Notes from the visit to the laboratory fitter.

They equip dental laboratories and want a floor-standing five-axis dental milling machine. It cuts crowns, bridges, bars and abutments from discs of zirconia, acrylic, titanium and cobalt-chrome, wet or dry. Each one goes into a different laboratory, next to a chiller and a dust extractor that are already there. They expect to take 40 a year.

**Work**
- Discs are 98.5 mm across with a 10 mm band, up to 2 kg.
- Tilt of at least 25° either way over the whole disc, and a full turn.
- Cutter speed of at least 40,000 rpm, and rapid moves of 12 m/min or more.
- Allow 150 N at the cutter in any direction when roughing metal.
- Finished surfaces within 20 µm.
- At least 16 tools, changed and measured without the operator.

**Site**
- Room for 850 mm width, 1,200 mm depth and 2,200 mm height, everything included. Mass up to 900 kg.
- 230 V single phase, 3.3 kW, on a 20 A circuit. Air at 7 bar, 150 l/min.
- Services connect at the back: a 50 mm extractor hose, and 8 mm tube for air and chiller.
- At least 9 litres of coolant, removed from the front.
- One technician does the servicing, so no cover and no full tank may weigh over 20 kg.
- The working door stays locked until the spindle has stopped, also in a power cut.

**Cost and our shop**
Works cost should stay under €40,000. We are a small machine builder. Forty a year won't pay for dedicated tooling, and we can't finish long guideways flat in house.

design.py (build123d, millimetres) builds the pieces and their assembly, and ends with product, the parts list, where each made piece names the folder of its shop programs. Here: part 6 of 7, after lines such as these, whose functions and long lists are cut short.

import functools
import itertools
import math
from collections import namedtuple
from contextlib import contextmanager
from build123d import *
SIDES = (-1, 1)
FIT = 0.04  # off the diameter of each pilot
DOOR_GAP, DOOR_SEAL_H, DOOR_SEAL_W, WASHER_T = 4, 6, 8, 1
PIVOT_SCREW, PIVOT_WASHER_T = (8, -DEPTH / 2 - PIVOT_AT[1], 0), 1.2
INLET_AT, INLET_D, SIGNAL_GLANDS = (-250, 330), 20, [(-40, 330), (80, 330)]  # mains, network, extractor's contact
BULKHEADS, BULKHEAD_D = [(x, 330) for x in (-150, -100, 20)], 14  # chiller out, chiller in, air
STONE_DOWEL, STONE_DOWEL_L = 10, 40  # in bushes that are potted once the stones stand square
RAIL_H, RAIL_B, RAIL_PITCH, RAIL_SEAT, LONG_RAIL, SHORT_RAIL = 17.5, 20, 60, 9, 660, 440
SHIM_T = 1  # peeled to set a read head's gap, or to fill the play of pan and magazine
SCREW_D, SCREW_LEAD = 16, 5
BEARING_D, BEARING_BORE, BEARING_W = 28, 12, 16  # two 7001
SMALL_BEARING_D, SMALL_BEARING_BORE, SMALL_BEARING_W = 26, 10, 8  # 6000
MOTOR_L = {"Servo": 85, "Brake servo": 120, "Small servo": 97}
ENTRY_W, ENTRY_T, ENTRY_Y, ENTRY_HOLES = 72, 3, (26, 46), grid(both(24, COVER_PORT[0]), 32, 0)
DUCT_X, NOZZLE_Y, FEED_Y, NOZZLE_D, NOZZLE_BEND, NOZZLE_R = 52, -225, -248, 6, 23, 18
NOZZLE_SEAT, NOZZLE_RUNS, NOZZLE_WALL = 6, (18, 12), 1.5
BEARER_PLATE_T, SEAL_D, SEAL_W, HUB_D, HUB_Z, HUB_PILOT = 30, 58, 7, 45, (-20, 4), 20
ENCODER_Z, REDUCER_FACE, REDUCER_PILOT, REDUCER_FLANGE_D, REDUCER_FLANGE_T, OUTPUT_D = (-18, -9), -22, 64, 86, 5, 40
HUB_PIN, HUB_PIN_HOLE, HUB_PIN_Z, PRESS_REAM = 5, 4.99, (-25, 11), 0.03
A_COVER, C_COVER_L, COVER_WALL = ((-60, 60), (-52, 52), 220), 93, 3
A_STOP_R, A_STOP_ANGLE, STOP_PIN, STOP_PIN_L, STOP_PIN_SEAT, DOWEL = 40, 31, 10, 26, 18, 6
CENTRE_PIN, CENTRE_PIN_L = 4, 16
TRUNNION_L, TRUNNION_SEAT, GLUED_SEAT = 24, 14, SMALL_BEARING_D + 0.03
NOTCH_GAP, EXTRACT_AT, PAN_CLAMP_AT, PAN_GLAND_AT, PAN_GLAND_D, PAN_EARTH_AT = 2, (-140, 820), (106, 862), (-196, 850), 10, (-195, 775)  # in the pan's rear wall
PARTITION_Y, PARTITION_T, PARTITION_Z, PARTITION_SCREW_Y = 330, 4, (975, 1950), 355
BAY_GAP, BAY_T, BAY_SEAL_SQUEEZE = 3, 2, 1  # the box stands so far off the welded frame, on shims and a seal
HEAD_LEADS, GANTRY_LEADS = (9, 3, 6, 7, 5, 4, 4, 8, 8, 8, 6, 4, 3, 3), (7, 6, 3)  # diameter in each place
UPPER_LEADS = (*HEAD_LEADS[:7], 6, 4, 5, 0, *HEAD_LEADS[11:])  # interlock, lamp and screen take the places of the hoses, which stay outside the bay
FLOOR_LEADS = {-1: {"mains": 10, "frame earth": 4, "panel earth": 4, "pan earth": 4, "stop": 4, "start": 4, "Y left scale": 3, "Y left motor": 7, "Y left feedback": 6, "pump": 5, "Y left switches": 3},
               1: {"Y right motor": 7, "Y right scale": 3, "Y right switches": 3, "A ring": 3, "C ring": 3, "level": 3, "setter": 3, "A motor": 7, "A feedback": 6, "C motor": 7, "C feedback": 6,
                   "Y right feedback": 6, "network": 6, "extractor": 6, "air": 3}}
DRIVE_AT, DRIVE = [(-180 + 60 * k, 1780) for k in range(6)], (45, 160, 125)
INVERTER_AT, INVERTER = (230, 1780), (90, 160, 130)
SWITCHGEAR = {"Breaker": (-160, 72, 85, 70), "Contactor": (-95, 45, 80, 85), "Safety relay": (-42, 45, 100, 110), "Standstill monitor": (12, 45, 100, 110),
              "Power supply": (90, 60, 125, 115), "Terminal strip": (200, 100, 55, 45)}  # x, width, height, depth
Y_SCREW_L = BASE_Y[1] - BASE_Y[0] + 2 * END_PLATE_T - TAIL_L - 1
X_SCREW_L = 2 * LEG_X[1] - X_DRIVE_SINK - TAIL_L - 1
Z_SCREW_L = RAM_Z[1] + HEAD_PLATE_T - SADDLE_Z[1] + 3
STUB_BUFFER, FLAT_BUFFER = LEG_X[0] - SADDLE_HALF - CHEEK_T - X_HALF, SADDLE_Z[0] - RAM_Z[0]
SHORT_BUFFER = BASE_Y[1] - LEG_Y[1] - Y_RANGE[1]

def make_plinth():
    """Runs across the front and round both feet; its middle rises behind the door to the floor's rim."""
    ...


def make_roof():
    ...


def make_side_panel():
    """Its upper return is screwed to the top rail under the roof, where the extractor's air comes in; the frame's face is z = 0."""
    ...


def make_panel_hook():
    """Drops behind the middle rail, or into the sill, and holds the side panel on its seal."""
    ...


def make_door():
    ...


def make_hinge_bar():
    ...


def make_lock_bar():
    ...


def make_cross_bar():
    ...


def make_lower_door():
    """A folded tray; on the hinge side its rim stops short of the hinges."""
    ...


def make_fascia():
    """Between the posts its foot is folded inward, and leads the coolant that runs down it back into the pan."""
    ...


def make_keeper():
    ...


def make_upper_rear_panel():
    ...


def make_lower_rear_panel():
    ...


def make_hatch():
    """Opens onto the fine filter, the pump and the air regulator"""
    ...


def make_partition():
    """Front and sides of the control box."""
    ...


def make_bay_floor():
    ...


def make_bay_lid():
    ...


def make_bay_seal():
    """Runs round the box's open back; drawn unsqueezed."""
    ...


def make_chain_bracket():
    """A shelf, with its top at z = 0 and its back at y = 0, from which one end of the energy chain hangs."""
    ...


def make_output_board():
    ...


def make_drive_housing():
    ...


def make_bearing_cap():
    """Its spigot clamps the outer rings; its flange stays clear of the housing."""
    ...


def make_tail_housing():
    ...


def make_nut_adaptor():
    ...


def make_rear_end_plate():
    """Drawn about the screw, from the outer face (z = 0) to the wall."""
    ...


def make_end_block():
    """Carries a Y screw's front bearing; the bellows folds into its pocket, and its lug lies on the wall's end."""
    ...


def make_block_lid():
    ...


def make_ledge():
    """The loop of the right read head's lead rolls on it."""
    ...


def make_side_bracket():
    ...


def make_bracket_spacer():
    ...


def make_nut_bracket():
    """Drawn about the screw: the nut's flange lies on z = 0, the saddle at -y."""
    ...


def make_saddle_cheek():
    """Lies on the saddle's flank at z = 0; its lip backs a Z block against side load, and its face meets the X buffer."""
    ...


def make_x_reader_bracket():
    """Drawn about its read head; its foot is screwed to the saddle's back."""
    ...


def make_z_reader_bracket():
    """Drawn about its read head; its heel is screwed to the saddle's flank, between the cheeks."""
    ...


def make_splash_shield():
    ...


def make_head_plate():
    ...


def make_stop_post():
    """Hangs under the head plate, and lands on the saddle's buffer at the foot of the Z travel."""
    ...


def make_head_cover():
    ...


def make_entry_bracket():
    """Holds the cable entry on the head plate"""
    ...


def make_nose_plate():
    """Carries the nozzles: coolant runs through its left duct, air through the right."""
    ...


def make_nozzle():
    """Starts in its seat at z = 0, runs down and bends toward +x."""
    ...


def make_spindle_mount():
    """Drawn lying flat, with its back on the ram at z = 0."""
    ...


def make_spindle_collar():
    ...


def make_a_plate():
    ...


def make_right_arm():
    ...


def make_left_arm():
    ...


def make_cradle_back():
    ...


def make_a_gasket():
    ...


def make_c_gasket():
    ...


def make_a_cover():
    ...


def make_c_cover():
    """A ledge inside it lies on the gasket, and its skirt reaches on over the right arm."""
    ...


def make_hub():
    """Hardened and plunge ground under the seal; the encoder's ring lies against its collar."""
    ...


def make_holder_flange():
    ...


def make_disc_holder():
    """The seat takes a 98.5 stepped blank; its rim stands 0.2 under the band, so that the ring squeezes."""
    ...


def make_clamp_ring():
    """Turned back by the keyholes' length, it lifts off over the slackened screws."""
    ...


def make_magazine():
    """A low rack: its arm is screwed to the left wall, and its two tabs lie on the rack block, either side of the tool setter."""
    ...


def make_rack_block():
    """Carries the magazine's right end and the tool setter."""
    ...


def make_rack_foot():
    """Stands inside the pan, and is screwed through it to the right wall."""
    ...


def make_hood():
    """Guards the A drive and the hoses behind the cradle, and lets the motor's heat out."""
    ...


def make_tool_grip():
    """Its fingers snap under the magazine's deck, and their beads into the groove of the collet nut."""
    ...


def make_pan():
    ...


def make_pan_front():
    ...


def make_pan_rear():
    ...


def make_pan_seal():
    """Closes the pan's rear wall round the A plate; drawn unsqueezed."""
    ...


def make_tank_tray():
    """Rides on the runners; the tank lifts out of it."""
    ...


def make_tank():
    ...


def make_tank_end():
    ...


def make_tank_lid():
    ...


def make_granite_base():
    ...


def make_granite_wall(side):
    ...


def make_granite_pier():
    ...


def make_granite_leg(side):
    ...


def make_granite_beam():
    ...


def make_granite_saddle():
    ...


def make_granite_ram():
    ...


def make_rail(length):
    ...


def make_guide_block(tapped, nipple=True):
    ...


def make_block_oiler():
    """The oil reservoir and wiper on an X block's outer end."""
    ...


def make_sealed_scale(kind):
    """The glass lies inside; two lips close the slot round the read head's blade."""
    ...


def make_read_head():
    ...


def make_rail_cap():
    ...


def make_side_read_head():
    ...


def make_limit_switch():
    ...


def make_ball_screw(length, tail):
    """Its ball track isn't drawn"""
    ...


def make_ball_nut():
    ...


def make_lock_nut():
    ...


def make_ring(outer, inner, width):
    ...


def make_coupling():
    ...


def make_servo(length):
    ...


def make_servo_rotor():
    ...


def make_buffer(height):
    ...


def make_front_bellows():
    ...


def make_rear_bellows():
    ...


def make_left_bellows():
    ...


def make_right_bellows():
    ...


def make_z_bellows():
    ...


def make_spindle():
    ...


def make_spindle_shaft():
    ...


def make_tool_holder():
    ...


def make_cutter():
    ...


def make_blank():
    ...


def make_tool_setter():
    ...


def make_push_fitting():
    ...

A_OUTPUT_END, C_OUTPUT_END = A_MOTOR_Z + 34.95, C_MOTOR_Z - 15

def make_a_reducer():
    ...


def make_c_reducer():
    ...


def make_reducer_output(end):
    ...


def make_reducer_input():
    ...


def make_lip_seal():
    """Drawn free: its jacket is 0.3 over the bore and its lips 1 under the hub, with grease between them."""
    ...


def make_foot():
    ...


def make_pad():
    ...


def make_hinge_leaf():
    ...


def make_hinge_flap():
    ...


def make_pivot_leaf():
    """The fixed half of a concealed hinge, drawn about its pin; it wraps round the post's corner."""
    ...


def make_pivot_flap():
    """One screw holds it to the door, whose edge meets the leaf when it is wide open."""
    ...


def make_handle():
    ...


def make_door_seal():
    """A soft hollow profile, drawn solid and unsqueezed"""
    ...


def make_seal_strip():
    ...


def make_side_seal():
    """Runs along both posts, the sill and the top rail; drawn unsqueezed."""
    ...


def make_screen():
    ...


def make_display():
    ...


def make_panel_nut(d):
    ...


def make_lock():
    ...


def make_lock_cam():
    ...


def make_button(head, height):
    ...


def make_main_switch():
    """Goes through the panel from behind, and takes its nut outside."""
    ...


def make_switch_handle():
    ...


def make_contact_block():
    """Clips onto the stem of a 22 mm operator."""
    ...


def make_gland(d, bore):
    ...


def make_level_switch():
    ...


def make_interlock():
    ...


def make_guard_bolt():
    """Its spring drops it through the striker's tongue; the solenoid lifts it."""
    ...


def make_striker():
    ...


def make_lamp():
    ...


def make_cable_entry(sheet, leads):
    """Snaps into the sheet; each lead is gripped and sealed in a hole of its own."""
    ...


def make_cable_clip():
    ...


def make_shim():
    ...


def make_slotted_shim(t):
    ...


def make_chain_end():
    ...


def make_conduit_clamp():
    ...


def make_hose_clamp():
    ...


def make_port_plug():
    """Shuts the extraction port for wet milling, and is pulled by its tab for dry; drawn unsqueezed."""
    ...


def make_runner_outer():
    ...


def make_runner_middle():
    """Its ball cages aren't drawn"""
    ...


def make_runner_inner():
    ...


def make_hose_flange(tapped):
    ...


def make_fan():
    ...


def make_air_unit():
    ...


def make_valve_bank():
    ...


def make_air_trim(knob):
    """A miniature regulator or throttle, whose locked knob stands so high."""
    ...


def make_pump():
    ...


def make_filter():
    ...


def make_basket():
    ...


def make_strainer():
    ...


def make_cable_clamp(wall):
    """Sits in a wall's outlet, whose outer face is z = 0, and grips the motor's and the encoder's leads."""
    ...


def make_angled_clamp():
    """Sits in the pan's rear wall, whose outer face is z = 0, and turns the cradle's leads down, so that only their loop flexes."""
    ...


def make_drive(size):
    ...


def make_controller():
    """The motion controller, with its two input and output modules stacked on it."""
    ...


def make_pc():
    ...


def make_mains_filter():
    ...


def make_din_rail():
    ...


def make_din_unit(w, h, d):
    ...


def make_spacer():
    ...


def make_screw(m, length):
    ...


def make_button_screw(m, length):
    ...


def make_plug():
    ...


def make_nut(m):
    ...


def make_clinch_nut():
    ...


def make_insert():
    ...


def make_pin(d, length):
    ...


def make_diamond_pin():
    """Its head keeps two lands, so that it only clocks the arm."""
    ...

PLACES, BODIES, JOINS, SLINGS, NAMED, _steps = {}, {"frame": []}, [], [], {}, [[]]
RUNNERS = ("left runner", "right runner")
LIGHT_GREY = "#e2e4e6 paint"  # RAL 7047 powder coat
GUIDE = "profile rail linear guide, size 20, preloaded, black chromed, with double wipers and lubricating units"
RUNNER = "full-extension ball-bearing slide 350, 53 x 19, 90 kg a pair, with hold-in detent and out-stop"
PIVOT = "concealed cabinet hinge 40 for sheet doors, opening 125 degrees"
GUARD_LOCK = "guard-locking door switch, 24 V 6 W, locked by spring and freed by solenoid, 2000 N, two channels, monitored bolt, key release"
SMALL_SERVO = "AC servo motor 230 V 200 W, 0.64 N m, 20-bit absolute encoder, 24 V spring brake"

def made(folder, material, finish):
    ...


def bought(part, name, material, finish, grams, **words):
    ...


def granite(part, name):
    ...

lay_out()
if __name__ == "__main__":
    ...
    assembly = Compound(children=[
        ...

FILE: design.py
        *[at * make_sealed_scale("Sealed scale") for at in PLACES["Sealed scale"]],  # Sealed scale
        *[at * make_pin(STONE_DOWEL, STONE_DOWEL_L) for at in PLACES["Stone dowel"]],  # Stone dowel
        *[at * make_sealed_scale("Scale") for at in PLACES["Scale"]],  # Scale
        *[at * make_screw(4, 12) for at in PLACES["Screw M4x12"]],  # Screw M4x12
        *[at * make_limit_switch() for at in PLACES["Limit switch"]],  # Limit switch
        *[at * make_screw(3, 16) for at in PLACES["Screw M3x16"]],  # Screw M3x16
        *[at * make_granite_wall(1) for at in PLACES["Right wall"]],  # Right wall
        *[at * make_granite_pier() for at in PLACES["Granite pier"]],  # Granite pier
        *[at * make_a_plate() for at in PLACES["A plate"]],  # A plate
        *[at * make_lip_seal() for at in PLACES["Lip seal"]],  # Lip seal
        *[at * make_ring(REDUCER_PILOT - FIT, 55, ENCODER_Z[1] - REDUCER_FACE) for at in PLACES["Encoder stator"]],  # Encoder stator
        *[at * make_ring(54, HUB_D + FIT / 2, ENCODER_Z[1] - ENCODER_Z[0] - 1) for at in PLACES["Encoder ring"]],  # Encoder ring
        *[at * make_a_reducer() for at in PLACES["A reducer"]],  # A reducer
        *[at * make_reducer_output(A_OUTPUT_END) for at in PLACES["A reducer output"]],  # A reducer output
        *[at * make_reducer_input() for at in PLACES["A reducer input"]],  # A reducer input
        *[at * make_screw(4, 16) for at in PLACES["Screw M4x16"]],  # Screw M4x16
        *[at * make_servo(MOTOR_L["Servo"]) for at in PLACES["Servo"]],  # Servo
        *[at * make_servo_rotor() for at in PLACES["Servo rotor"]],  # Servo rotor
        *[at * make_a_cover() for at in PLACES["A cover"]],  # A cover
        *[at * make_insert() for at in PLACES["Insert"]],  # Insert
        *[at * make_a_gasket() for at in PLACES["A gasket"]],  # A gasket
        *[at * make_cable_clamp(COVER_WALL) for at in PLACES["Cable clamp"]],  # Cable clamp
        *[at * make_screw(4, 30) for at in PLACES["Screw M4x30"]],  # Screw M4x30
        *[at * make_hub() for at in PLACES["Hub"]],  # Hub
        *[at * make_pin(HUB_PIN, HUB_PIN_Z[1] - HUB_PIN_Z[0]) for at in PLACES["Hub pin"]],  # Hub pin
        *[at * make_screw(8, 40) for at in PLACES["Screw M8x40"]],  # Screw M8x40
        *[at * make_pan() for at in PLACES["Pan"]],  # Pan
        *[at * make_pan_front() for at in PLACES["Pan front"]],  # Pan front
        *[at * make_pan_rear() for at in PLACES["Pan rear"]],  # Pan rear
        *[at * make_pan_seal() for at in PLACES["Pan seal"]],  # Pan seal
        *[at * make_angled_clamp() for at in PLACES["Pan clamp"]],  # Pan clamp
        *[at * make_gland(PAN_GLAND_D, 3) for at in PLACES["Pan gland"]],  # Pan gland
        *[at * make_port_plug() for at in PLACES["Port plug"]],  # Port plug
        *[at * make_slotted_shim(SHIM_T) for at in PLACES["Slotted shim"]],  # Slotted shim
        *[at * make_button_screw(5, 12) for at in PLACES["Button screw M5x12"]],  # Button screw M5x12
        *[at * make_right_arm() for at in PLACES["Right arm"]],  # Right arm
        *[at * make_c_reducer() for at in PLACES["C reducer"]],  # C reducer
        *[at * make_reducer_output(C_OUTPUT_END) for at in PLACES["C reducer output"]],  # C reducer output
        *[at * make_reducer_input() for at in PLACES["C reducer input"]],  # C reducer input
        *[at * make_servo(MOTOR_L["Small servo"]) for at in PLACES["Small servo"]],  # Small servo
        *[at * make_servo_rotor() for at in PLACES["Small servo rotor"]],  # Small servo rotor
        *[at * make_c_cover() for at in PLACES["C cover"]],  # C cover
        *[at * make_c_gasket() for at in PLACES["C gasket"]],  # C gasket
        *[at * make_disc_holder() for at in PLACES["Disc holder"]],  # Disc holder
        *[at * make_holder_flange() for at in PLACES["Holder flange"]],  # Holder flange
        *[at * make_pin(CENTRE_PIN, CENTRE_PIN_L) for at in PLACES["Centre pin"]],  # Centre pin
        *[at * make_screw(5, 12) for at in PLACES["Screw M5x12"]],  # Screw M5x12
        *[at * make_pin(SMALL_BEARING_BORE, TRUNNION_L) for at in PLACES["Trunnion"]],  # Trunnion
        *[at * make_screw(5, 45) for at in PLACES["Screw M5x45"]],  # Screw M5x45
        *[at * make_left_arm() for at in PLACES["Left arm"]],  # Left arm
        *[at * make_ring(SMALL_BEARING_D, 15.2, SMALL_BEARING_W) for at in PLACES["Bearing outer"]],  # Bearing outer
        *[at * make_ring(15.1, SMALL_BEARING_BORE, SMALL_BEARING_W) for at in PLACES["Bearing inner"]],  # Bearing inner
        *[at * make_cradle_back() for at in PLACES["Cradle back"]],  # Cradle back
        *[at * make_pin(DOWEL, 30) for at in PLACES["Dowel"]],  # Dowel
        *[at * make_diamond_pin() for at in PLACES["Diamond pin"]],  # Diamond pin
        *[at * make_screw(8, 35) for at in PLACES["Screw M8x35"]],  # Screw M8x35
        *[at * make_pin(STOP_PIN, STOP_PIN_L) for at in PLACES["Stop pin"]],  # Stop pin
        *[at * make_screw(5, 50) for at in PLACES["Screw M5x50"]],  # Screw M5x50
        *[at * make_blank() for at in PLACES["Blank"]],  # Blank
        *[at * make_clamp_ring() for at in PLACES["Clamp ring"]],  # Clamp ring
        *[at * make_magazine() for at in PLACES["Magazine"]],  # Magazine
        *[at * make_hood() for at in PLACES["Hood"]],  # Hood
        *[at * make_tool_grip() for at in PLACES["Tool grip"]],  # Tool grip
        *[at * make_rack_block() for at in PLACES["Rack block"]],  # Rack block
        *[at * make_rack_foot() for at in PLACES["Rack foot"]],  # Rack foot
        *[at * make_tool_setter() for at in PLACES["Tool setter"]],  # Tool setter
        *[at * make_screw(4, 10) for at in PLACES["Screw M4x10"]],  # Screw M4x10
        *[at * make_button_screw(5, 20) for at in PLACES["Button screw M5x20"]],  # Button screw M5x20
        *[at * make_tool_holder() for at in PLACES["Tool holder"]],  # Tool holder
        *[at * make_cutter() for at in PLACES["Cutter"]],  # Cutter
        *[at * make_runner_outer() for at in PLACES["Runner outer"]],  # Runner outer
        *[at * make_runner_middle() for at in PLACES["Runner middle"]],  # Runner middle
        *[at * make_runner_inner() for at in PLACES["Runner inner"]],  # Runner inner
        *[at * make_tank_tray() for at in PLACES["Tank tray"]],  # Tank tray
        *[at * make_tank() for at in PLACES["Tank"]],  # Tank
        *[at * make_tank_end() for at in PLACES["Tank end"]],  # Tank end
        *[at * make_strainer() for at in PLACES["Suction strainer"]],  # Suction strainer
        *[at * make_tank_lid() for at in PLACES["Tank lid"]],  # Tank lid
        *[at * make_level_switch() for at in PLACES["Level switch"]],  # Level switch
        *[at * make_panel_nut(10) for at in PLACES["Panel nut M10"]],  # Panel nut M10
        *[at * make_basket() for at in PLACES["Filter basket"]],  # Filter basket
        *[at * make_pump() for at in PLACES["Pump"]],  # Pump
        *[at * make_filter() for at in PLACES["Fine filter"]],  # Fine filter
        *[at * make_hose_flange(False) for at in PLACES["Outer hose flange"]],  # Outer hose flange
        *[at * make_granite_beam() for at in PLACES["Granite beam"]],  # Granite beam
        *[at * make_granite_saddle() for at in PLACES["Granite saddle"]],  # Granite saddle
        *[at * make_guide_block(False) for at in PLACES["Guide block"]],  # Guide block
        *[at * make_guide_block(False, False) for at in PLACES["X block"]],  # X block
        *[at * make_block_oiler() for at in PLACES["Block oiler"]],  # Block oiler
        *[at * make_saddle_cheek() for at in PLACES["Saddle cheek"]],  # Saddle cheek
        *[at * make_nut_bracket() for at in PLACES["Nut bracket"]],  # Nut bracket
        *[at * make_ball_screw(X_SCREW_L, True) for at in PLACES["X screw"]],  # X screw
        *[at * make_ball_nut() for at in PLACES["X nut"]],  # X nut
        *[at * make_screw(6, 65) for at in PLACES["Screw M6x65"]],  # Screw M6x65
        *[at * make_nut_adaptor() for at in PLACES["Nut adaptor"]],  # Nut adaptor
        *[at * make_granite_leg(-1) for at in PLACES["Left leg"]],  # Left leg
        *[at * make_buffer(SHORT_BUFFER) for at in PLACES["Short buffer"]],  # Short buffer
        *[at * make_buffer(STUB_BUFFER) for at in PLACES["Stub buffer"]],  # Stub buffer
        *[at * make_screw(10, 90) for at in PLACES["Screw M10x90"]],  # Screw M10x90
        *[at * make_granite_leg(1) for at in PLACES["Right leg"]],  # Right leg
        *[at * make_drive_housing() for at in PLACES["Drive housing"]],  # Drive housing
        *[at * make_ring(BEARING_D, 18.1, BEARING_W) for at in PLACES["Thrust bearing outer"]],  # Thrust bearing outer
        *[at * make_ring(18, BEARING_BORE, BEARING_W) for at in PLACES["Thrust bearing inner"]],  # Thrust bearing inner
        *[at * make_bearing_cap() for at in PLACES["Bearing cap"]],  # Bearing cap
        *[at * make_screw(3, 12) for at in PLACES["Screw M3x12"]],  # Screw M3x12
        *[at * make_screw(6, 25) for at in PLACES["Screw M6x25"]],  # Screw M6x25
        *[at * make_lock_nut() for at in PLACES["Lock nut"]],  # Lock nut
        *[at * make_tail_housing() for at in PLACES["Tail housing"]],  # Tail housing
        *[at * make_left_bellows() for at in PLACES["Left X bellows"]],  # Left X bellows
        *[at * make_button_screw(4, 10) for at in PLACES["Button screw M4x10"]],  # Button screw M4x10
        *[at * make_right_bellows() for at in PLACES["Right X bellows"]],  # Right X bellows
        *[at * make_granite_ram() for at in PLACES["Granite ram"]],  # Granite ram
        *[at * make_ball_screw(Z_SCREW_L, False) for at in PLACES["Z screw"]],  # Z screw
        *[at * make_ball_nut() for at in PLACES["Z nut"]],  # Z nut
        *[at * make_z_bellows() for at in PLACES["Z bellows"]],  # Z bellows
        *[at * make_head_plate() for at in PLACES["Head plate"]],  # Head plate
        *[at * make_stop_post() for at in PLACES["Stop post"]],  # Stop post
        *[at * make_screw(8, 30) for at in PLACES["Screw M8x30"]],  # Screw M8x30
        *[at * make_servo(MOTOR_L["Brake servo"]) for at in PLACES["Brake servo"]],  # Brake servo
        *[at * make_servo_rotor() for at in PLACES["Brake servo rotor"]],  # Brake servo rotor
        *[at * make_coupling() for at in PLACES["Coupling"]],  # Coupling
        *[at * make_valve_bank() for at in PLACES["Valve bank"]],  # Valve bank
        *[at * make_air_trim(52) for at in PLACES["Seal regulator"]],  # Seal regulator
        *[at * make_air_trim(40) for at in PLACES["Blast throttle"]],  # Blast throttle
        *[at * make_chain_bracket() for at in PLACES["Chain bracket"]],  # Chain bracket
        *[at * make_chain_end() for at in PLACES["Chain end"]],  # Chain end
        *[at * make_conduit_clamp() for at in PLACES["Conduit clamp"]],  # Conduit clamp
        *[at * make_button_screw(4, 12) for at in PLACES["Button screw M4x12"]],  # Button screw M4x12
        *[at * make_entry_bracket() for at in PLACES["Entry bracket"]],  # Entry bracket
        *[at * make_cable_entry(ENTRY_T, HEAD_LEADS) for at in PLACES["Head entry"]],  # Head entry
        *[at * make_head_cover() for at in PLACES["Head cover"]],  # Head cover
        *[at * make_spindle_mount() for at in PLACES["Spindle mount"]],  # Spindle mount
        *[at * make_spindle_collar() for at in PLACES["Spindle collar"]],  # Spindle collar
        *[at * make_screw(6, 20) for at in PLACES["Screw M6x20"]],  # Screw M6x20
        *[at * make_screw(6, 16) for at in PLACES["Screw M6x16"]],  # Screw M6x16
        *[at * make_spindle() for at in PLACES["Spindle"]],  # Spindle
        *[at * make_spindle_shaft() for at in PLACES["Spindle shaft"]],  # Spindle shaft
        *[at * make_screw(6, 30) for at in PLACES["Screw M6x30"]],  # Screw M6x30
        *[at * make_nose_plate() for at in PLACES["Nose plate"]],  # Nose plate
        *[at * make_plug() for at in PLACES["Duct plug"]],  # Duct plug
        *[at * make_push_fitting() for at in PLACES["Push fitting"]],  # Push fitting
        *[at * make_nozzle() for at in PLACES["Nozzle"]],  # Nozzle
        *[at * make_buffer(FLAT_BUFFER) for at in PLACES["Flat buffer"]],  # Flat buffer
        *[at * make_x_reader_bracket() for at in PLACES["X reader bracket"]],  # X reader bracket
        *[at * make_shim() for at in PLACES["Shim"]],  # Shim
        *[at * make_read_head() for at in PLACES["Read head"]],  # Read head
        *[at * make_z_reader_bracket() for at in PLACES["Z reader bracket"]],  # Z reader bracket
        *[at * make_guide_block(True) for at in PLACES["Side block"]],  # Side block
        *[at * make_bracket_spacer() for at in PLACES["Bracket spacer"]],  # Bracket spacer
        *[at * make_side_bracket() for at in PLACES["Side bracket"]],  # Side bracket
        *[at * make_side_read_head() for at in PLACES["Side read head"]],  # Side read head
        *[at * make_screw(5, 14) for at in PLACES["Screw M5x14"]],  # Screw M5x14
        *[at * make_cable_clip() for at in PLACES["Cable clip"]],  # Cable clip

        *[at * make_button_screw(3, 8) for at in PLACES["Button screw M3x8"]],  # Button screw M3x8
        *[at * make_screw(8, 50) for at in PLACES["Screw M8x50"]],  # Screw M8x50
        *[at * make_screw(6, 14) for at in PLACES["Screw M6x14"]],  # Screw M6x14
        *[at * make_ball_screw(Y_SCREW_L, True) for at in PLACES["Y screw"]],  # Y screw
        *[at * make_ball_nut() for at in PLACES["Y nut"]],  # Y nut
        *[at * make_rear_end_plate() for at in PLACES["Rear end plate"]],  # Rear end plate
        *[at * make_end_block() for at in PLACES["End block"]],  # End block
        *[at * make_block_lid() for at in PLACES["Block lid"]],  # Block lid
        *[at * make_rear_bellows() for at in PLACES["Rear bellows"]],  # Rear bellows
        *[at * make_front_bellows() for at in PLACES["Front bellows"]],  # Front bellows
        *[at * make_splash_shield() for at in PLACES["Splash shield"]],  # Splash shield
        *[at * make_ledge() for at in PLACES["Ledge"]],  # Ledge
        *[at * make_gland(PAN_GLAND_D, 3) for at in PLACES["Ledge gland"]],  # Ledge gland
        *[at * make_partition() for at in PLACES["Partition"]],  # Partition
        *[at * make_bay_floor() for at in PLACES["Bay floor"]],  # Bay floor
        *[at * make_bay_lid() for at in PLACES["Bay lid"]],  # Bay lid
        *[at * make_bay_seal() for at in PLACES["Bay seal"]],  # Bay seal
        *[at * make_slotted_shim(BAY_GAP) for at in PLACES["Thick shim"]],  # Thick shim
        *[at * make_hose_clamp() for at in PLACES["Hose clamp"]],  # Hose clamp
        *[at * make_cable_entry(BAY_T, tuple(FLOOR_LEADS[-1].values())) for at in PLACES["Left floor entry"]],  # Left floor entry
        *[at * make_cable_entry(BAY_T, tuple(FLOOR_LEADS[1].values())) for at in PLACES["Right floor entry"]],  # Right floor entry
        *[at * make_drive(DRIVE) for at in PLACES["Servo drive"]],  # Servo drive
        *[at * make_button_screw(4, 8) for at in PLACES["Button screw M4x8"]],  # Button screw M4x8
        *[at * make_drive(INVERTER) for at in PLACES["Inverter"]],  # Inverter
        *[at * make_controller() for at in PLACES["Controller"]],  # Controller
        *[at * make_pc() for at in PLACES["Computer"]],  # Computer
        *[at * make_mains_filter() for at in PLACES["Mains filter"]],  # Mains filter
        *[at * make_din_rail() for at in PLACES["DIN rail"]],  # DIN rail
        *[at * make_button_screw(4, 6) for at in PLACES["Button screw M4x6"]],  # Button screw M4x6
        *[at * make_din_unit(*SWITCHGEAR["Terminal strip"][1:]) for at in PLACES["Terminal strip"]],  # Terminal strip
        *[at * make_din_unit(*SWITCHGEAR["Power supply"][1:]) for at in PLACES["Power supply"]],  # Power supply
        *[at * make_din_unit(*SWITCHGEAR["Safety relay"][1:]) for at in PLACES["Safety relay"]],  # Safety relay
        *[at * make_din_unit(*SWITCHGEAR["Standstill monitor"][1:]) for at in PLACES["Standstill monitor"]],  # Standstill monitor
        *[at * make_din_unit(*SWITCHGEAR["Contactor"][1:]) for at in PLACES["Contactor"]],  # Contactor
        *[at * make_din_unit(*SWITCHGEAR["Breaker"][1:]) for at in PLACES["Breaker"]],  # Breaker
        *[at * make_spacer() for at in PLACES["Spacer"]],  # Spacer
        *[at * make_output_board() for at in PLACES["Output board"]],  # Output board
        *[at * make_button_screw(3, 6) for at in PLACES["Button screw M3x6"]],  # Button screw M3x6
        *[at * make_ring(10, 5.3, WASHER_T) for at in PLACES["Washer M5"]],  # Washer M5
        *[at * make_nut(5) for at in PLACES["Nut M5"]],  # Nut M5
        *[at * make_cable_entry(PARTITION_T, UPPER_LEADS) for at in PLACES["Upper entry"]],  # Upper entry
        *[at * make_cable_entry(PARTITION_T, GANTRY_LEADS) for at in PLACES["Lower entry"]],  # Lower entry
        *[at * make_ring(12, 4.3, WASHER_T) for at in PLACES["Large washer M4"]],  # Large washer M4
        *[at * make_interlock() for at in PLACES["Interlock"]],  # Interlock
        *[at * make_guard_bolt() for at in PLACES["Guard bolt"]],  # Guard bolt
        *[at * make_lamp() for at in PLACES["Lamp"]],  # Lamp
        *[at * make_upper_rear_panel() for at in PLACES["Upper rear panel"]],  # Upper rear panel
        *[at * make_fan() for at in PLACES["Fan"]],  # Fan
        *[at * make_main_switch() for at in PLACES["Main switch"]],  # Main switch
        *[at * make_panel_nut(22) for at in PLACES["Panel nut M22"]],  # Panel nut M22
        *[at * make_switch_handle() for at in PLACES["Switch handle"]],  # Switch handle
        *[at * make_button_screw(5, 10) for at in PLACES["Button screw M5x10"]],  # Button screw M5x10
        *[at * make_lower_rear_panel() for at in PLACES["Lower rear panel"]],  # Lower rear panel
        *[at * make_clinch_nut() for at in PLACES["Clinch nut"]],  # Clinch nut
        *[at * make_hatch() for at in PLACES["Hatch"]],  # Hatch
        *[at * make_air_unit() for at in PLACES["Air unit"]],  # Air unit
        *[at * make_hose_flange(True) for at in PLACES["Wall hose flange"]],  # Wall hose flange
        *[at * make_gland(INLET_D, 10) for at in PLACES["Mains gland"]],  # Mains gland
        *[at * make_panel_nut(20) for at in PLACES["Panel nut M20"]],  # Panel nut M20
        *[at * make_gland(INLET_D, 6) for at in PLACES["Signal gland"]],  # Signal gland
        *[at * make_gland(BULKHEAD_D, 8.2) for at in PLACES["Bulkhead union"]],  # Bulkhead union
        *[at * make_panel_nut(14) for at in PLACES["Panel nut M14"]],  # Panel nut M14
        *[at * make_fascia() for at in PLACES["Fascia"]],  # Fascia
        *[at * make_button(40, 28) for at in PLACES["Emergency stop"]],  # Emergency stop
        *[at * make_contact_block() for at in PLACES["Contact block"]],  # Contact block
        *[at * make_button(24, 15) for at in PLACES["Start button"]],  # Start button
        *[at * make_door_seal() for at in PLACES["Door seal"]],  # Door seal
        *[at * make_seal_strip() for at in PLACES["Seal strip"]],  # Seal strip
        *[at * make_door() for at in PLACES["Door"]],  # Door
        *[at * make_hinge_bar() for at in PLACES["Hinge bar"]],  # Hinge bar
        *[at * make_hinge_leaf() for at in PLACES["Hinge leaf"]],  # Hinge leaf
        *[at * make_hinge_flap() for at in PLACES["Hinge flap"]],  # Hinge flap
        *[at * make_button_screw(4, 20) for at in PLACES["Button screw M4x20"]],  # Button screw M4x20
        *[at * make_lock_bar() for at in PLACES["Lock bar"]],  # Lock bar
        *[at * make_cross_bar() for at in PLACES["Cross bar"]],  # Cross bar
        *[at * make_button_screw(4, 16) for at in PLACES["Button screw M4x16"]],  # Button screw M4x16
        *[at * make_screen() for at in PLACES["Screen"]],  # Screen
        *[at * make_display() for at in PLACES["Display"]],  # Display
        *[at * make_button_screw(4, 14) for at in PLACES["Button screw M4x14"]],  # Button screw M4x14
        *[at * make_handle() for at in PLACES["Handle"]],  # Handle
        *[at * make_button_screw(5, 30) for at in PLACES["Button screw M5x30"]],  # Button screw M5x30
        *[at * make_striker() for at in PLACES["Striker"]],  # Striker
        *[at * make_plinth() for at in PLACES["Plinth"]],  # Plinth
        *[at * make_lower_door() for at in PLACES["Lower door"]],  # Lower door
        *[at * make_pivot_leaf() for at in PLACES["Pivot leaf"]],  # Pivot leaf
        *[at * make_pivot_flap() for at in PLACES["Pivot flap"]],  # Pivot flap
        *[at * make_ring(15, 5.3, PIVOT_WASHER_T) for at in PLACES["Door washer"]],  # Door washer
        *[at * make_button_screw(5, 8) for at in PLACES["Door screw M5x8"]],  # Door screw M5x8
        *[at * make_nut(4) for at in PLACES["Nut M4"]],  # Nut M4
        *[at * make_lock() for at in PLACES["Lock"]],  # Lock
        *[at * make_panel_nut(19) for at in PLACES["Panel nut M19"]],  # Panel nut M19
        *[at * make_lock_cam() for at in PLACES["Lock cam"]],  # Lock cam
        *[at * make_keeper() for at in PLACES["Keeper"]],  # Keeper
        *[at * make_side_seal() for at in PLACES["Side seal"]],  # Side seal
        *[at * make_side_panel() for at in PLACES["Side panel"]],  # Side panel
        *[at * make_panel_hook() for at in PLACES["Panel hook"]],  # Panel hook
        *[at * make_roof() for at in PLACES["Roof"]],  # Roof
        *[at * make_button_screw(6, 10) for at in PLACES["Button screw M6x10"]],  # Button screw M6x10
    ])

    SCREW_AXES = {"Y left": ("Y", "frame", 1), "Y right": ("Y", "frame", 1), "X": ("X", "gantry", -1), "Z": ("Z", "ram", -1)}  # slide, carrier, sense
    THRUST = round(2 * math.pi * 1.27 * 0.9 / SCREW_LEAD * 1000, -2)  # N from one motor through one screw
    FEED = 3000 / 60 * SCREW_LEAD  # mm/s at the motors' rated speed
    DRAWER = {**{name: ("frame", s, NAMED[name][:2]) for s, name in zip(SIDES, RUNNERS)}, "tank": (RUNNERS[0], -1, NAMED[RUNNERS[0]][1:])}  # each stage's carrier, side and members

    NOZZLE_MOUTH = Pos(NOZZLE_R, 0, -NOZZLE_RUNS[0]) * Rot(0, -NOZZLE_BEND, 0) * Pos(-NOZZLE_R, 0, 1 - NOZZLE_RUNS[1])

    product = {
        "name": "Five-axis granite dental milling machine",
        "yearly": 40,
        "pieces": {
            "Left post": made("left_post", "mild steel S235", LIGHT_GREY),
            "Right post": made("right_post", "mild steel S235", LIGHT_GREY),
            "Rear post": made("rear_post", "mild steel S235", LIGHT_GREY),
            "Side rail": made("side_rail", "mild steel S235", LIGHT_GREY),
            "Cross rail": made("cross_rail", "mild steel S235", LIGHT_GREY),
            "Door rail": made("door_rail", "mild steel S235", LIGHT_GREY),
            "Sill": made("sill", "mild steel S235", LIGHT_GREY),
            "Bearer": made("bearer", "mild steel S235", LIGHT_GREY),
            "Cross bearer": made("cross_bearer", "mild steel S235", LIGHT_GREY),
            "Bearer cap": made("bearer_cap", "mild steel S235", LIGHT_GREY),
            "Foot plate": made("foot_plate", "mild steel S235", LIGHT_GREY),
            "Post cap": made("post_cap", "mild steel S235", LIGHT_GREY),
            "Floor": made("floor", "mild steel S235", LIGHT_GREY),
            "Roof": made("roof", "steel DC01", LIGHT_GREY),
            "Upper rear panel": made("upper_rear_panel", "steel DC01", LIGHT_GREY),
            "Lower rear panel": made("lower_rear_panel", "steel DC01", LIGHT_GREY),
            "Partition": made("partition", "steel DC01", LIGHT_GREY),
            "Bay floor": made("bay_floor", "steel DC01", LIGHT_GREY),
            "Bay lid": made("bay_lid", "steel DC01", LIGHT_GREY),
            "Chain bracket": made("chain_bracket", "steel DC01", LIGHT_GREY),
            "Keeper": made("keeper", "steel DC01", LIGHT_GREY),
            "Head cover": made("head_cover", "steel DC01", LIGHT_GREY),
            "X reader bracket": made("x_reader_bracket", "aluminium 6061-T6", "aluminium"),
            "Z reader bracket": made("z_reader_bracket", "aluminium 6061-T6", "aluminium"),
            "Hatch": made("hatch", "steel DC01", LIGHT_GREY),
            "Entry bracket": made("entry_bracket", "steel DC01", LIGHT_GREY),
            "Fascia": made("fascia", "steel DC01", "#46565e paint"),
            "Side panel": made("side_panel", "aluminium 5052-H32", LIGHT_GREY),
            "Panel hook": made("panel_hook", "aluminium 5052-H32", LIGHT_GREY),
            "Plinth": made("plinth", "steel DC01", "black paint"),
            "Ledge": made("ledge", "steel DC01", LIGHT_GREY),
            "Door": made("door", "PC", "clear"),
            "A gasket": made("a_gasket", "rubber NBR", "black rubber"),
            "C gasket": made("c_gasket", "rubber NBR", "black rubber"),
            "Lower door": made("lower_door", "steel DC01", LIGHT_GREY),
            "Output board": made("output_board", "FR4", "green plastic"),
            "Drive housing": made("drive_housing", "aluminium 6061-T6", "aluminium"),
            "Bearing cap": made("bearing_cap", "aluminium 6061-T6", "aluminium"),
            "Tail housing": made("tail_housing", "aluminium 6061-T6", "aluminium"),
            "Nut adaptor": made("nut_adaptor", "aluminium 6061-T6", "aluminium"),
            "Rear end plate": made("rear_end_plate", "aluminium 6061-T6", "aluminium"),
            "End block": made("end_block", "aluminium 6061-T6", "aluminium"),
            "Block lid": made("block_lid", "aluminium 6061-T6", "aluminium"),
            "Saddle cheek": made("saddle_cheek", "aluminium 6061-T6", "aluminium"),
            "Side bracket": made("side_bracket", "aluminium 6061-T6", "aluminium"),
            "Bracket spacer": made("bracket_spacer", "aluminium 6061-T6", "aluminium"),
            "Nut bracket": made("nut_bracket", "aluminium 6061-T6", "aluminium"),
            "Head plate": made("head_plate", "aluminium 6061-T6", "aluminium"),
            "Stop post": made("stop_post", "aluminium 6061-T6", "aluminium"),
            "Nose plate": made("nose_plate", "aluminium 6061-T6", "aluminium"),
            "Spindle mount": made("spindle_mount", "aluminium 6061-T6", "aluminium"),
            "Spindle collar": made("spindle_collar", "aluminium 6061-T6", "aluminium"),
            "A plate": made("a_plate", "aluminium 6061-T6", "aluminium"),
            "Right arm": made("right_arm", "aluminium 6061-T6", "aluminium"),
            "Left arm": made("left_arm", "aluminium 6061-T6", "aluminium"),
            "Cradle back": made("cradle_back", "aluminium 6061-T6", "aluminium"),
            "Hinge bar": made("hinge_bar", "aluminium 6061-T6", "aluminium"),
            "Lock bar": made("lock_bar", "aluminium 6061-T6", "aluminium"),
            "Cross bar": made("cross_bar", "aluminium 6061-T6", "aluminium"),
            "Splash shield": made("splash_shield", "stainless steel 304", "stainless steel"),
            "Nozzle": made("nozzle", "stainless steel 304", "stainless steel"),
            "Hub": made("hub", "stainless steel 420", "stainless steel"),
            "Holder flange": made("holder_flange", "stainless steel 304", "stainless steel"),
            "Disc holder": made("disc_holder", "stainless steel 304", "stainless steel"),
            "Clamp ring": made("clamp_ring", "stainless steel 304", "stainless steel"),
            "Magazine": made("magazine", "stainless steel 304", "stainless steel"),
            "Hood": made("hood", "stainless steel 304", "stainless steel"),
            "Tank tray": made("tank_tray", "stainless steel 304", "stainless steel"),
            "Rack block": made("rack_block", "aluminium 6061-T6", "white paint"),
            "Rack foot": made("rack_foot", "aluminium 6061-T6", "aluminium"),
            "Pan": made("pan", "stainless steel 304", "stainless steel"),
            "Pan front": made("pan_front", "stainless steel 304", "stainless steel"),
            "Pan rear": made("pan_rear", "stainless steel 304", "stainless steel"),
            "Tank": made("tank", "stainless steel 304", "stainless steel"),
            "Tank end": made("tank_end", "stainless steel 304", "stainless steel"),
            "Tank lid": made("tank_lid", "stainless steel 304", "stainless steel"),
            "A cover": made("a_cover", "PA12", "dark grey paint"),
            "C cover": made("c_cover", "PA12", "white plastic"),
            "Tool grip": made("tool_grip", "acetal (POM)", "white plastic"),
            "Granite base": granite(make_granite_base(), "base"),
            "Left wall": granite(make_granite_wall(-1), "left wall"),
            "Right wall": granite(make_granite_wall(1), "right wall"),
            "Granite pier": granite(make_granite_pier(), "pier"),
            "Left leg": granite(make_granite_leg(-1), "left leg"),
            "Right leg": granite(make_granite_leg(1), "right leg"),
            "Granite beam": granite(make_granite_beam(), "beam"),
            "Granite saddle": granite(make_granite_saddle(), "saddle"),
            "Granite ram": granite(make_granite_ram(), "ram"),
            "Long rail": bought(make_rail(LONG_RAIL), GUIDE, "steel", "steel", 1460),
            "Short rail": bought(make_rail(SHORT_RAIL), GUIDE, "steel", "steel", 970),
            "Guide block": bought(make_guide_block(False), GUIDE, "steel", "steel", 400),
            "X block": bought(make_guide_block(False, False), GUIDE, "steel", "steel", 400),
            "Block oiler": bought(make_block_oiler(), "lubricating unit with wiper for a size 20 guide block", "acetal (POM)", "#b8283c plastic", 12),
            "Side block": bought(make_guide_block(True), GUIDE, "steel", "steel", 400),
            "Scale": bought(make_sealed_scale("Scale"), "enclosed optical linear scale, 20 um grating, 330 mm, sealing lips", "aluminium", "brass", 400),
            "Sealed scale": bought(make_sealed_scale("Sealed scale"), "enclosed optical linear scale, 20 um grating, 300 mm, sealing lips, IP64 with purge air", "aluminium", "aluminium", 380),
            "Read head": bought(make_read_head(), "optical read head for an enclosed scale, 5 V, 0.1 um step, with purge air inlet", "aluminium", "black plastic", 60),
            "Rail cap": bought(make_rail_cap(), "cap for a size 20 rail's screw hole", "acetal (POM)", "dark grey plastic", 0.3),
            "Side read head": bought(make_side_read_head(), "optical read head for an enclosed scale, 5 V, 0.1 um step, with mounting block", "aluminium", "black plastic", 140),
            "Limit switch": bought(make_limit_switch(), "inductive limit switch 24 V, normally closed, range 4 mm on steel, 1.6 on aluminium", "PBT", "black plastic", 15),
            "Y screw": bought(make_ball_screw(Y_SCREW_L, True), "ground preloaded ball screw 16 x 5, Y length", "hardened steel", "steel", 1040),
            "Y nut": bought(make_ball_nut(), "ground preloaded ball screw 16 x 5, Y length", "hardened steel", "steel", 190),
            "X screw": bought(make_ball_screw(X_SCREW_L, True), "ground preloaded ball screw 16 x 5, X length", "hardened steel", "steel", 745),
            "X nut": bought(make_ball_nut(), "ground preloaded ball screw 16 x 5, X length", "hardened steel", "steel", 190),
            "Z screw": bought(make_ball_screw(Z_SCREW_L, False), "ground preloaded ball screw 16 x 5, Z length", "hardened steel", "steel", 420),
            "Z nut": bought(make_ball_nut(), "ground preloaded ball screw 16 x 5, Z length", "hardened steel", "steel", 190),
            "Lock nut": bought(make_lock_nut(), "precision lock nut M12 x 1", "steel", "blackened steel", 12),
            "Thrust bearing outer": bought(make_ring(BEARING_D, 18.1, BEARING_W), "angular contact ball bearing pair 7001-2RS DF, sealed, greased for life", "bearing steel", "steel", 30),
            "Thrust bearing inner": bought(make_ring(18, BEARING_BORE, BEARING_W), "angular contact ball bearing pair 7001-2RS DF, sealed, greased for life", "bearing steel", "steel", 14),
            "Coupling": bought(make_coupling(), "disc coupling with clamp hubs, 14 to 10, 6 N m", "aluminium", "#c2405e paint", 55),
            "Servo": bought(make_servo(MOTOR_L["Servo"]), "AC servo motor 230 V 400 W, 1.27 N m, 20-bit absolute encoder", "aluminium", "black paint", 900),
            "Servo rotor": bought(make_servo_rotor(), "AC servo motor 230 V 400 W, 1.27 N m, 20-bit absolute encoder", "steel", "steel", 250),
            "Brake servo": bought(make_servo(MOTOR_L["Brake servo"]), "AC servo motor 230 V 400 W, 1.27 N m, 20-bit absolute encoder, 24 V spring brake", "aluminium", "black paint", 1350),
            "Brake servo rotor": bought(make_servo_rotor(), "AC servo motor 230 V 400 W, 1.27 N m, 20-bit absolute encoder, 24 V spring brake", "steel", "steel", 250),
            "Small servo": bought(make_servo(MOTOR_L["Small servo"]), SMALL_SERVO, "aluminium", "black paint", 1000),
            "Small servo rotor": bought(make_servo_rotor(), SMALL_SERVO, "steel", "steel", 250),
            "Short buffer": bought(make_buffer(SHORT_BUFFER), "stop buffer 20 x 35, M6", "polyurethane on steel", "black rubber", 30),
            "Stub buffer": bought(make_buffer(STUB_BUFFER), "stop buffer 20 x 20, M6", "polyurethane on steel", "black rubber", 20),
            "Flat buffer": bought(make_buffer(FLAT_BUFFER), "stop buffer 20 x 5, M6", "polyurethane on steel", "black rubber", 8),
            "Front bellows": bought(make_front_bellows(), "round bellows 21 x 51, 30 to 350 long, Y front", "fabric", "grey fabric", 35),
            "Rear bellows": bought(make_rear_bellows(), "round bellows 21 x 51, 30 to 345 long, Y rear", "fabric", "grey fabric", 35),
            "Left X bellows": bought(make_left_bellows(), "round bellows 21 x 51, 30 to 260 long, X left", "fabric", "grey fabric", 35),
            "Right X bellows": bought(make_right_bellows(), "round bellows 21 x 51, 34 to 295 long, X right", "fabric", "grey fabric", 35),
            "Z bellows": bought(make_z_bellows(), "round bellows 21 x 37", "fabric", "black fabric", 20),
            "Spindle": bought(make_spindle(), "high-frequency motor spindle 2.1 kW, 50000 rpm, ISO 20, liquid cooled, spring clamp with air release and taper blast", "steel", "#6c66cc paint", 4400),
            "Spindle shaft": bought(make_spindle_shaft(), "high-frequency motor spindle 2.1 kW, 50000 rpm, ISO 20, liquid cooled, spring clamp with air release and taper blast", "hardened steel", "steel", 1400),
            "Tool holder": bought(make_tool_holder(), "tool holder ISO 20 with ER20 collet clamp and pull stud", "hardened stainless steel", "steel", 210),
            "Cutter": bought(make_cutter(), "carbide ball cutter 2 mm, shank 6", "carbide", "dark grey steel", 13),
            "Blank": bought(make_blank(), "zirconia blank 98.5 x 18", "zirconia", "#f4f0e6 plastic", 410, prop=True),
            "Tool setter": bought(make_tool_setter(), "tool length sensor 24 V, 1 um", "stainless steel", "stainless steel", 180),
            "Push fitting": bought(make_push_fitting(), "push-in fitting M5, tube 6", "nickel-plated brass", "nickel", 8),
            "A reducer": bought(make_a_reducer(), "helical planetary flange reducer, size 64, 50:1, backlash under 1 arcmin, input clamp hub", "steel", "steel", 1050),
            "A reducer output": bought(make_reducer_output(A_OUTPUT_END), "helical planetary flange reducer, size 64, 50:1, backlash under 1 arcmin, input clamp hub", "steel", "steel", 320),
            "A reducer input": bought(make_reducer_input(), "helical planetary flange reducer, size 64, 50:1, backlash under 1 arcmin, input clamp hub", "steel", "steel", 65),
            "C reducer": bought(make_c_reducer(), "right-angle helical planetary flange reducer, size 64, 50:1, backlash under 1 arcmin, input clamp hub", "steel", "steel", 1500),
            "C reducer output": bought(make_reducer_output(C_OUTPUT_END), "right-angle helical planetary flange reducer, size 64, 50:1, backlash under 1 arcmin, input clamp hub", "steel", "steel", 450),
            "C reducer input": bought(make_reducer_input(), "right-angle helical planetary flange reducer, size 64, 50:1, backlash under 1 arcmin, input clamp hub", "steel", "steel", 65),
            "Lip seal": bought(make_lip_seal(), "double lip seal 45 x 58 x 7, FKM", "rubber FKM", "brown rubber", 12),
            "Encoder stator": bought(make_ring(REDUCER_PILOT - FIT, 55, ENCODER_Z[1] - REDUCER_FACE), "absolute optical ring encoder 5 V, bore 45", "aluminium", "black plastic", 25),
            "Encoder ring": bought(make_ring(54, HUB_D + FIT / 2, ENCODER_Z[1] - ENCODER_Z[0] - 1), "absolute optical ring encoder 5 V, bore 45", "stainless steel", "steel", 40),
            "Levelling foot": bought(make_foot(), "levelling foot M16, 10 kN", "steel", "black paint", 185),
            "Damping pad": bought(make_pad(), "damping machine mount 80 with locating spigots, 3 kN", "steel with rubber core", "light grey paint", 700),
            "Hinge leaf": bought(make_hinge_leaf(), "offset door hinge 40 for 6 mm panes", "zinc", "light grey paint", 45),
            "Hinge flap": bought(make_hinge_flap(), "offset door hinge 40 for 6 mm panes", "zinc", "light grey paint", 35),
            "Pivot leaf": bought(make_pivot_leaf(), PIVOT, "stainless steel", "stainless steel", 40),
            "Pivot flap": bought(make_pivot_flap(), PIVOT, "stainless steel", "stainless steel", 12),
            "Door washer": bought(make_ring(15, 5.3, PIVOT_WASHER_T), "large washer ISO 7093, size 5", "steel", "blackened steel", 1.5),
            "Handle": bought(make_handle(), "ledge handle 120, M5", "aluminium", "aluminium", 120),
            "Screen": bought(make_screen(), "touch monitor 12 inch, 24 V 15 W, VESA 75", "ABS", "black plastic", 800),
            "Display": bought(make_display(), "touch monitor 12 inch, 24 V 15 W, VESA 75", "glass", "#7db2dc plastic", 150),
            "Lock": bought(make_lock(), "quarter-turn cam lock 19 with detents and stops", "zinc", "black paint", 35),
            "Lock cam": bought(make_lock_cam(), "quarter-turn cam lock 19 with detents and stops", "steel", "zinc steel", 35),
            "Panel nut M10": bought(make_panel_nut(10), "panel nut M10 x 1", "brass", "nickel", 3),
            "Panel nut M14": bought(make_panel_nut(14), "panel nut M14 x 1", "brass", "nickel", 4),
            "Panel nut M19": bought(make_panel_nut(19), "panel nut M19 x 1", "brass", "nickel", 6),
            "Panel nut M20": bought(make_panel_nut(20), "panel nut M20 x 1.5", "brass", "nickel", 6),
            "Panel nut M22": bought(make_panel_nut(22), "panel nut M22 x 1", "brass", "nickel", 7),
            "Emergency stop": bought(make_button(40, 28), "emergency stop operator 22, twist to release", "PA6", "red plastic", 45),
            "Start button": bought(make_button(24, 15), "push button operator 22", "PA6", "green plastic", 30),
            "Switch handle": bought(make_switch_handle(), "lockable rotary handle with clip", "PA6", "red plastic", 40),
            "Main switch": bought(make_main_switch(), "switch-disconnector, two poles, 230 V 25 A, centre mounting 22", "PA6 V0", "light grey plastic", 100),
            "Contact block": bought(make_contact_block(), "switch contact block, two contacts, 24 V, sealed IP67, with clip", "PA6", "dark grey plastic", 30),
            "Signal gland": bought(make_gland(INLET_D, 6), "cable gland M20 with strain relief, for cable 6", "PA6", "grey plastic", 13),
            "Door seal": bought(make_door_seal(), "self-adhesive hollow sponge door seal 8 x 6, corners joined", "foam", "black rubber", 30),
            "Seal strip": bought(make_seal_strip(), "self-adhesive sponge strip 10 x 3", "foam", "black rubber", 4),
            "Side seal": bought(make_side_seal(), "self-adhesive sponge strip 10 x 3, corners joined", "foam", "black rubber", 25),
            "Cable clip": bought(make_cable_clip(), "two-hole cable clamp", "PA6", "black plastic", 1),
            "Shim": bought(make_shim(), "peelable laminated shim 1 mm", "brass", "brass", 10),
            "Large washer M4": bought(make_ring(12, 4.3, WASHER_T), "large washer ISO 7093, size 4", "stainless steel", "stainless steel", 0.8),
            "Stop pin": bought(make_pin(STOP_PIN, STOP_PIN_L), "hardened dowel pin ISO 8734, 10 x 26", "hardened stainless steel", "steel", 16),
            "Diamond pin": bought(make_diamond_pin(), "diamond locating pin 6 x 30, head 12 long", "stainless steel", "steel", 6),
            "Mains gland": bought(make_gland(INLET_D, 10), "cable gland M20 with strain relief", "PA6", "grey plastic", 12),
            "Bulkhead union": bought(make_gland(BULKHEAD_D, 8.2), "bulkhead push-in union, tube 8", "nickel-plated brass", "nickel", 25),
            "Level switch": bought(make_level_switch(), "coolant level sensor 24 V", "stainless steel", "stainless steel", 45),
            "Interlock": bought(make_interlock(), GUARD_LOCK, "PBT", "dark grey plastic", 280),
            "Guard bolt": bought(make_guard_bolt(), GUARD_LOCK, "hardened stainless steel", "steel", 6),
            "Striker": bought(make_striker(), "guard lock striker with tongue", "stainless steel", "stainless steel", 70),
            "Lamp": bought(make_lamp(), "LED machine lamp 24 V 8 W", "aluminium", "white plastic", 220),
            "Upper entry": bought(make_cable_entry(PARTITION_T, UPPER_LEADS), "multi-cable grommet with strain relief 56, 13 leads, 4 mm sheet", "rubber EPDM", "grey rubber", 25),
            "Lower entry": bought(make_cable_entry(PARTITION_T, GANTRY_LEADS), "multi-cable grommet with strain relief 56, 3 leads, 4 mm sheet", "rubber EPDM", "grey rubber", 30),
            "Head entry": bought(make_cable_entry(ENTRY_T, HEAD_LEADS), "multi-cable grommet with strain relief 56, 14 leads, 3 mm sheet", "rubber EPDM", "grey rubber", 23),
            "Left floor entry": bought(make_cable_entry(BAY_T, tuple(FLOOR_LEADS[-1].values())), "multi-cable grommet with strain relief 56, 11 leads, 2 mm sheet", "rubber EPDM", "grey rubber", 22),
            "Right floor entry": bought(make_cable_entry(BAY_T, tuple(FLOOR_LEADS[1].values())), "multi-cable grommet with strain relief 56, 15 leads, 2 mm sheet", "rubber EPDM", "grey rubber", 22),
            "Bay seal": bought(make_bay_seal(), "self-adhesive sponge edge seal 8 x 4, corners joined", "foam", "black rubber", 25),
            "Pan seal": bought(make_pan_seal(), "self-adhesive edge seal, angle section 7 x 5.5", "rubber NBR", "black rubber", 18),
            "Pan clamp": bought(make_angled_clamp(), "split cable clamp grommet 44 x 10 with 90 degree outlet, three leads, 1.5 mm sheet", "rubber NBR", "grey rubber", 50),
            "Pan gland": bought(make_gland(PAN_GLAND_D, 3), "cable gland M10 with strain relief, for cable 3", "PA6", "grey plastic", 4),
            "Ledge gland": bought(make_gland(PAN_GLAND_D, 3), "cable gland M10 with strain relief, for cable 3", "PA6", "grey plastic", 4),
            "Port plug": bought(make_port_plug(), "tapered plug 46 with pull tab", "rubber NBR", "black rubber", 35),
            "Slotted shim": bought(make_slotted_shim(SHIM_T), "slotted peelable shim 20 x 20 x 1", "stainless steel", "stainless steel", 2.5),
            "Thick shim": bought(make_slotted_shim(BAY_GAP), "slotted shim pack 20 x 20 x 3", "stainless steel", "stainless steel", 7.5),
            "Chain end": bought(make_chain_end(), "end flange with strain relief for 3D energy chain 50", "PA6", "dark grey plastic", 25),
            "Conduit clamp": bought(make_conduit_clamp(), "hinged clamp for corrugated conduit 21", "PA6", "black plastic", 8),
            "Hose clamp": bought(make_hose_clamp(), "split clamp for four hoses", "PP", "light grey plastic", 8),
            "Runner outer": bought(make_runner_outer(), RUNNER, "stainless steel", "stainless steel", 390),
            "Runner middle": bought(make_runner_middle(), RUNNER, "stainless steel", "stainless steel", 450),
            "Runner inner": bought(make_runner_inner(), RUNNER, "stainless steel", "stainless steel", 390),
            "Seal regulator": bought(make_air_trim(52), "miniature air regulator with micro filter, locked at 1 bar", "aluminium", "light grey paint", 70),
            "Blast throttle": bought(make_air_trim(40), "air throttle, locked at 70 l/min", "aluminium", "light grey paint", 55),
            "Outer hose flange": bought(make_hose_flange(False), "hose flange 50", "aluminium", "aluminium", 85),
            "Wall hose flange": bought(make_hose_flange(True), "hose flange 50, tapped", "aluminium", "aluminium", 85),
            "Fan": bought(make_fan(), "filter fan 120 mm, 24 V 4 W, with G3 mat, blowing room air in", "PBT", "black plastic", 180),
            "Air unit": bought(make_air_unit(), "air filter-regulator G1/4 with gauge and 24 V pressure switch", "aluminium", "light grey paint", 750),
            "Valve bank": bought(make_valve_bank(), "bank of three solenoid air valves, 24 V 3 W", "aluminium", "light grey paint", 350),
            "Pump": bought(make_pump(), "diaphragm coolant pump 24 V 48 W, 4 l/min", "aluminium", "dark grey paint", 1500),
            "Fine filter": bought(make_filter(), "cartridge filter 20 um with bracket", "PP", "light grey plastic", 450),
            "Filter basket": bought(make_basket(), "filter basket 100, mesh 150 um", "stainless steel", "stainless steel", 90),
            "Suction strainer": bought(make_strainer(), "suction strainer 36, hose 8", "stainless steel mesh", "stainless steel", 30),
            "Cable clamp": bought(make_cable_clamp(COVER_WALL), "split cable clamp grommet 44 x 10, three leads", "rubber NBR", "grey rubber", 5),
            "Servo drive": bought(make_drive(DRIVE), "servo drive 230 V 400 W, 2.8 A rated, 9 A peak, built-in braking resistor 20 W, safe torque off, brake contact", "aluminium", "light grey plastic", 900),
            "Inverter": bought(make_drive(INVERTER), "spindle inverter 230 V 2.2 kW, 12 A, 1000 Hz, safe torque off, braking resistor, cooled by its own fan", "aluminium", "light grey plastic", 1700),
            "Controller": bought(make_controller(), "six-axis motion controller with two input and output modules, 24 V 15 W", "steel", "white paint", 1200),
            "Computer": bought(make_pc(), "fanless industrial computer 24 V 30 W", "aluminium", "grey paint", 1400),
            "Mains filter": bought(make_mains_filter(), "mains filter 230 V 25 A", "steel", "zinc steel", 450),
            "DIN rail": bought(make_din_rail(), "DIN rail 35 x 7.5", "steel", "zinc steel", 165),
            "Breaker": bought(make_din_unit(*SWITCHGEAR["Breaker"][1:]), "circuit breaker 230 V C20 with residual-current trip 30 mA type B, two poles, with DIN rail clip", "PA6 V0", "light grey plastic", 420),
            "Contactor": bought(make_din_unit(*SWITCHGEAR["Contactor"][1:]), "contactor 230 V 25 A, coil 24 V, mirror contact, with DIN rail clip", "PA6 V0", "light grey plastic", 350),
            "Safety relay": bought(make_din_unit(*SWITCHGEAR["Safety relay"][1:]), "safety relay 24 V, two channels, with instant contacts and contacts delayed 0.5 s and 5 s, with DIN rail clip", "PA6 V0", "light grey plastic", 320),
            "Standstill monitor": bought(make_din_unit(*SWITCHGEAR["Standstill monitor"][1:]), "safety standstill monitor 24 V, senses the motor's voltage to 1000 Hz, two contacts, with DIN rail clip", "PA6 V0", "light grey plastic", 320),
            "Power supply": bought(make_din_unit(*SWITCHGEAR["Power supply"][1:]), "power supply 230 V to 24 V 240 W, with DIN rail clip", "PA6 V0", "light grey plastic", 900),
            "Terminal strip": bought(make_din_unit(*SWITCHGEAR["Terminal strip"][1:]), "terminal blocks 24 A, 16 ways, with DIN rail clip", "PA6 V0", "light grey plastic", 200),
            "Spacer": bought(make_spacer(), "hexagon spacer M3 x 10, male and female", "brass", "nickel", 2),
            "Bearing outer": {"bought": "BEARING 6000", "material": "stainless steel"},
            "Bearing inner": {"bought": "BEARING 6000", "material": "stainless steel"},
            "Duct plug": {"bought": "ISO4026 M8x6", "material": "stainless steel"},
            "Nut M4": {"bought": "ISO4032 M4"},
            "Nut M5": {"bought": "ISO4032 M5"},
            "Door screw M5x8": {"bought": "ISO7380 M5x8", "finish": "blackened steel"},
            "Clinch nut": {"bought": "CLINCH M4"},
            "Washer M5": {"bought": "ISO7089 M5", "material": "stainless steel"},
            "Insert": {"bought": "INSERT M4x8"},
            "Dowel": {"bought": "ISO2338 6x30", "material": "stainless steel"},
            "Stone dowel": {"bought": "ISO2338 10x40", "material": "stainless steel"},
            "Centre pin": {"bought": "ISO2338 4x16", "material": "stainless steel"},
            "Hub pin": bought(make_pin(HUB_PIN, HUB_PIN_Z[1] - HUB_PIN_Z[0]), "hardened dowel pin ISO 8734, 5 x 36", "hardened stainless steel", "steel", 5.5),
            "Trunnion": {"bought": "ISO2338 10x24", "material": "stainless steel"},
            **{name: {"bought": ("ISO7380 " if name.startswith("Button") else "ISO4762 ") + name.split()[-1], "material": "stainless steel", "finish": "stainless steel"}
               for name in PLACES if name.split(" M")[0] in ("Screw", "Button screw")},
        },
        "bodies": BODIES,
        "joins": JOINS,
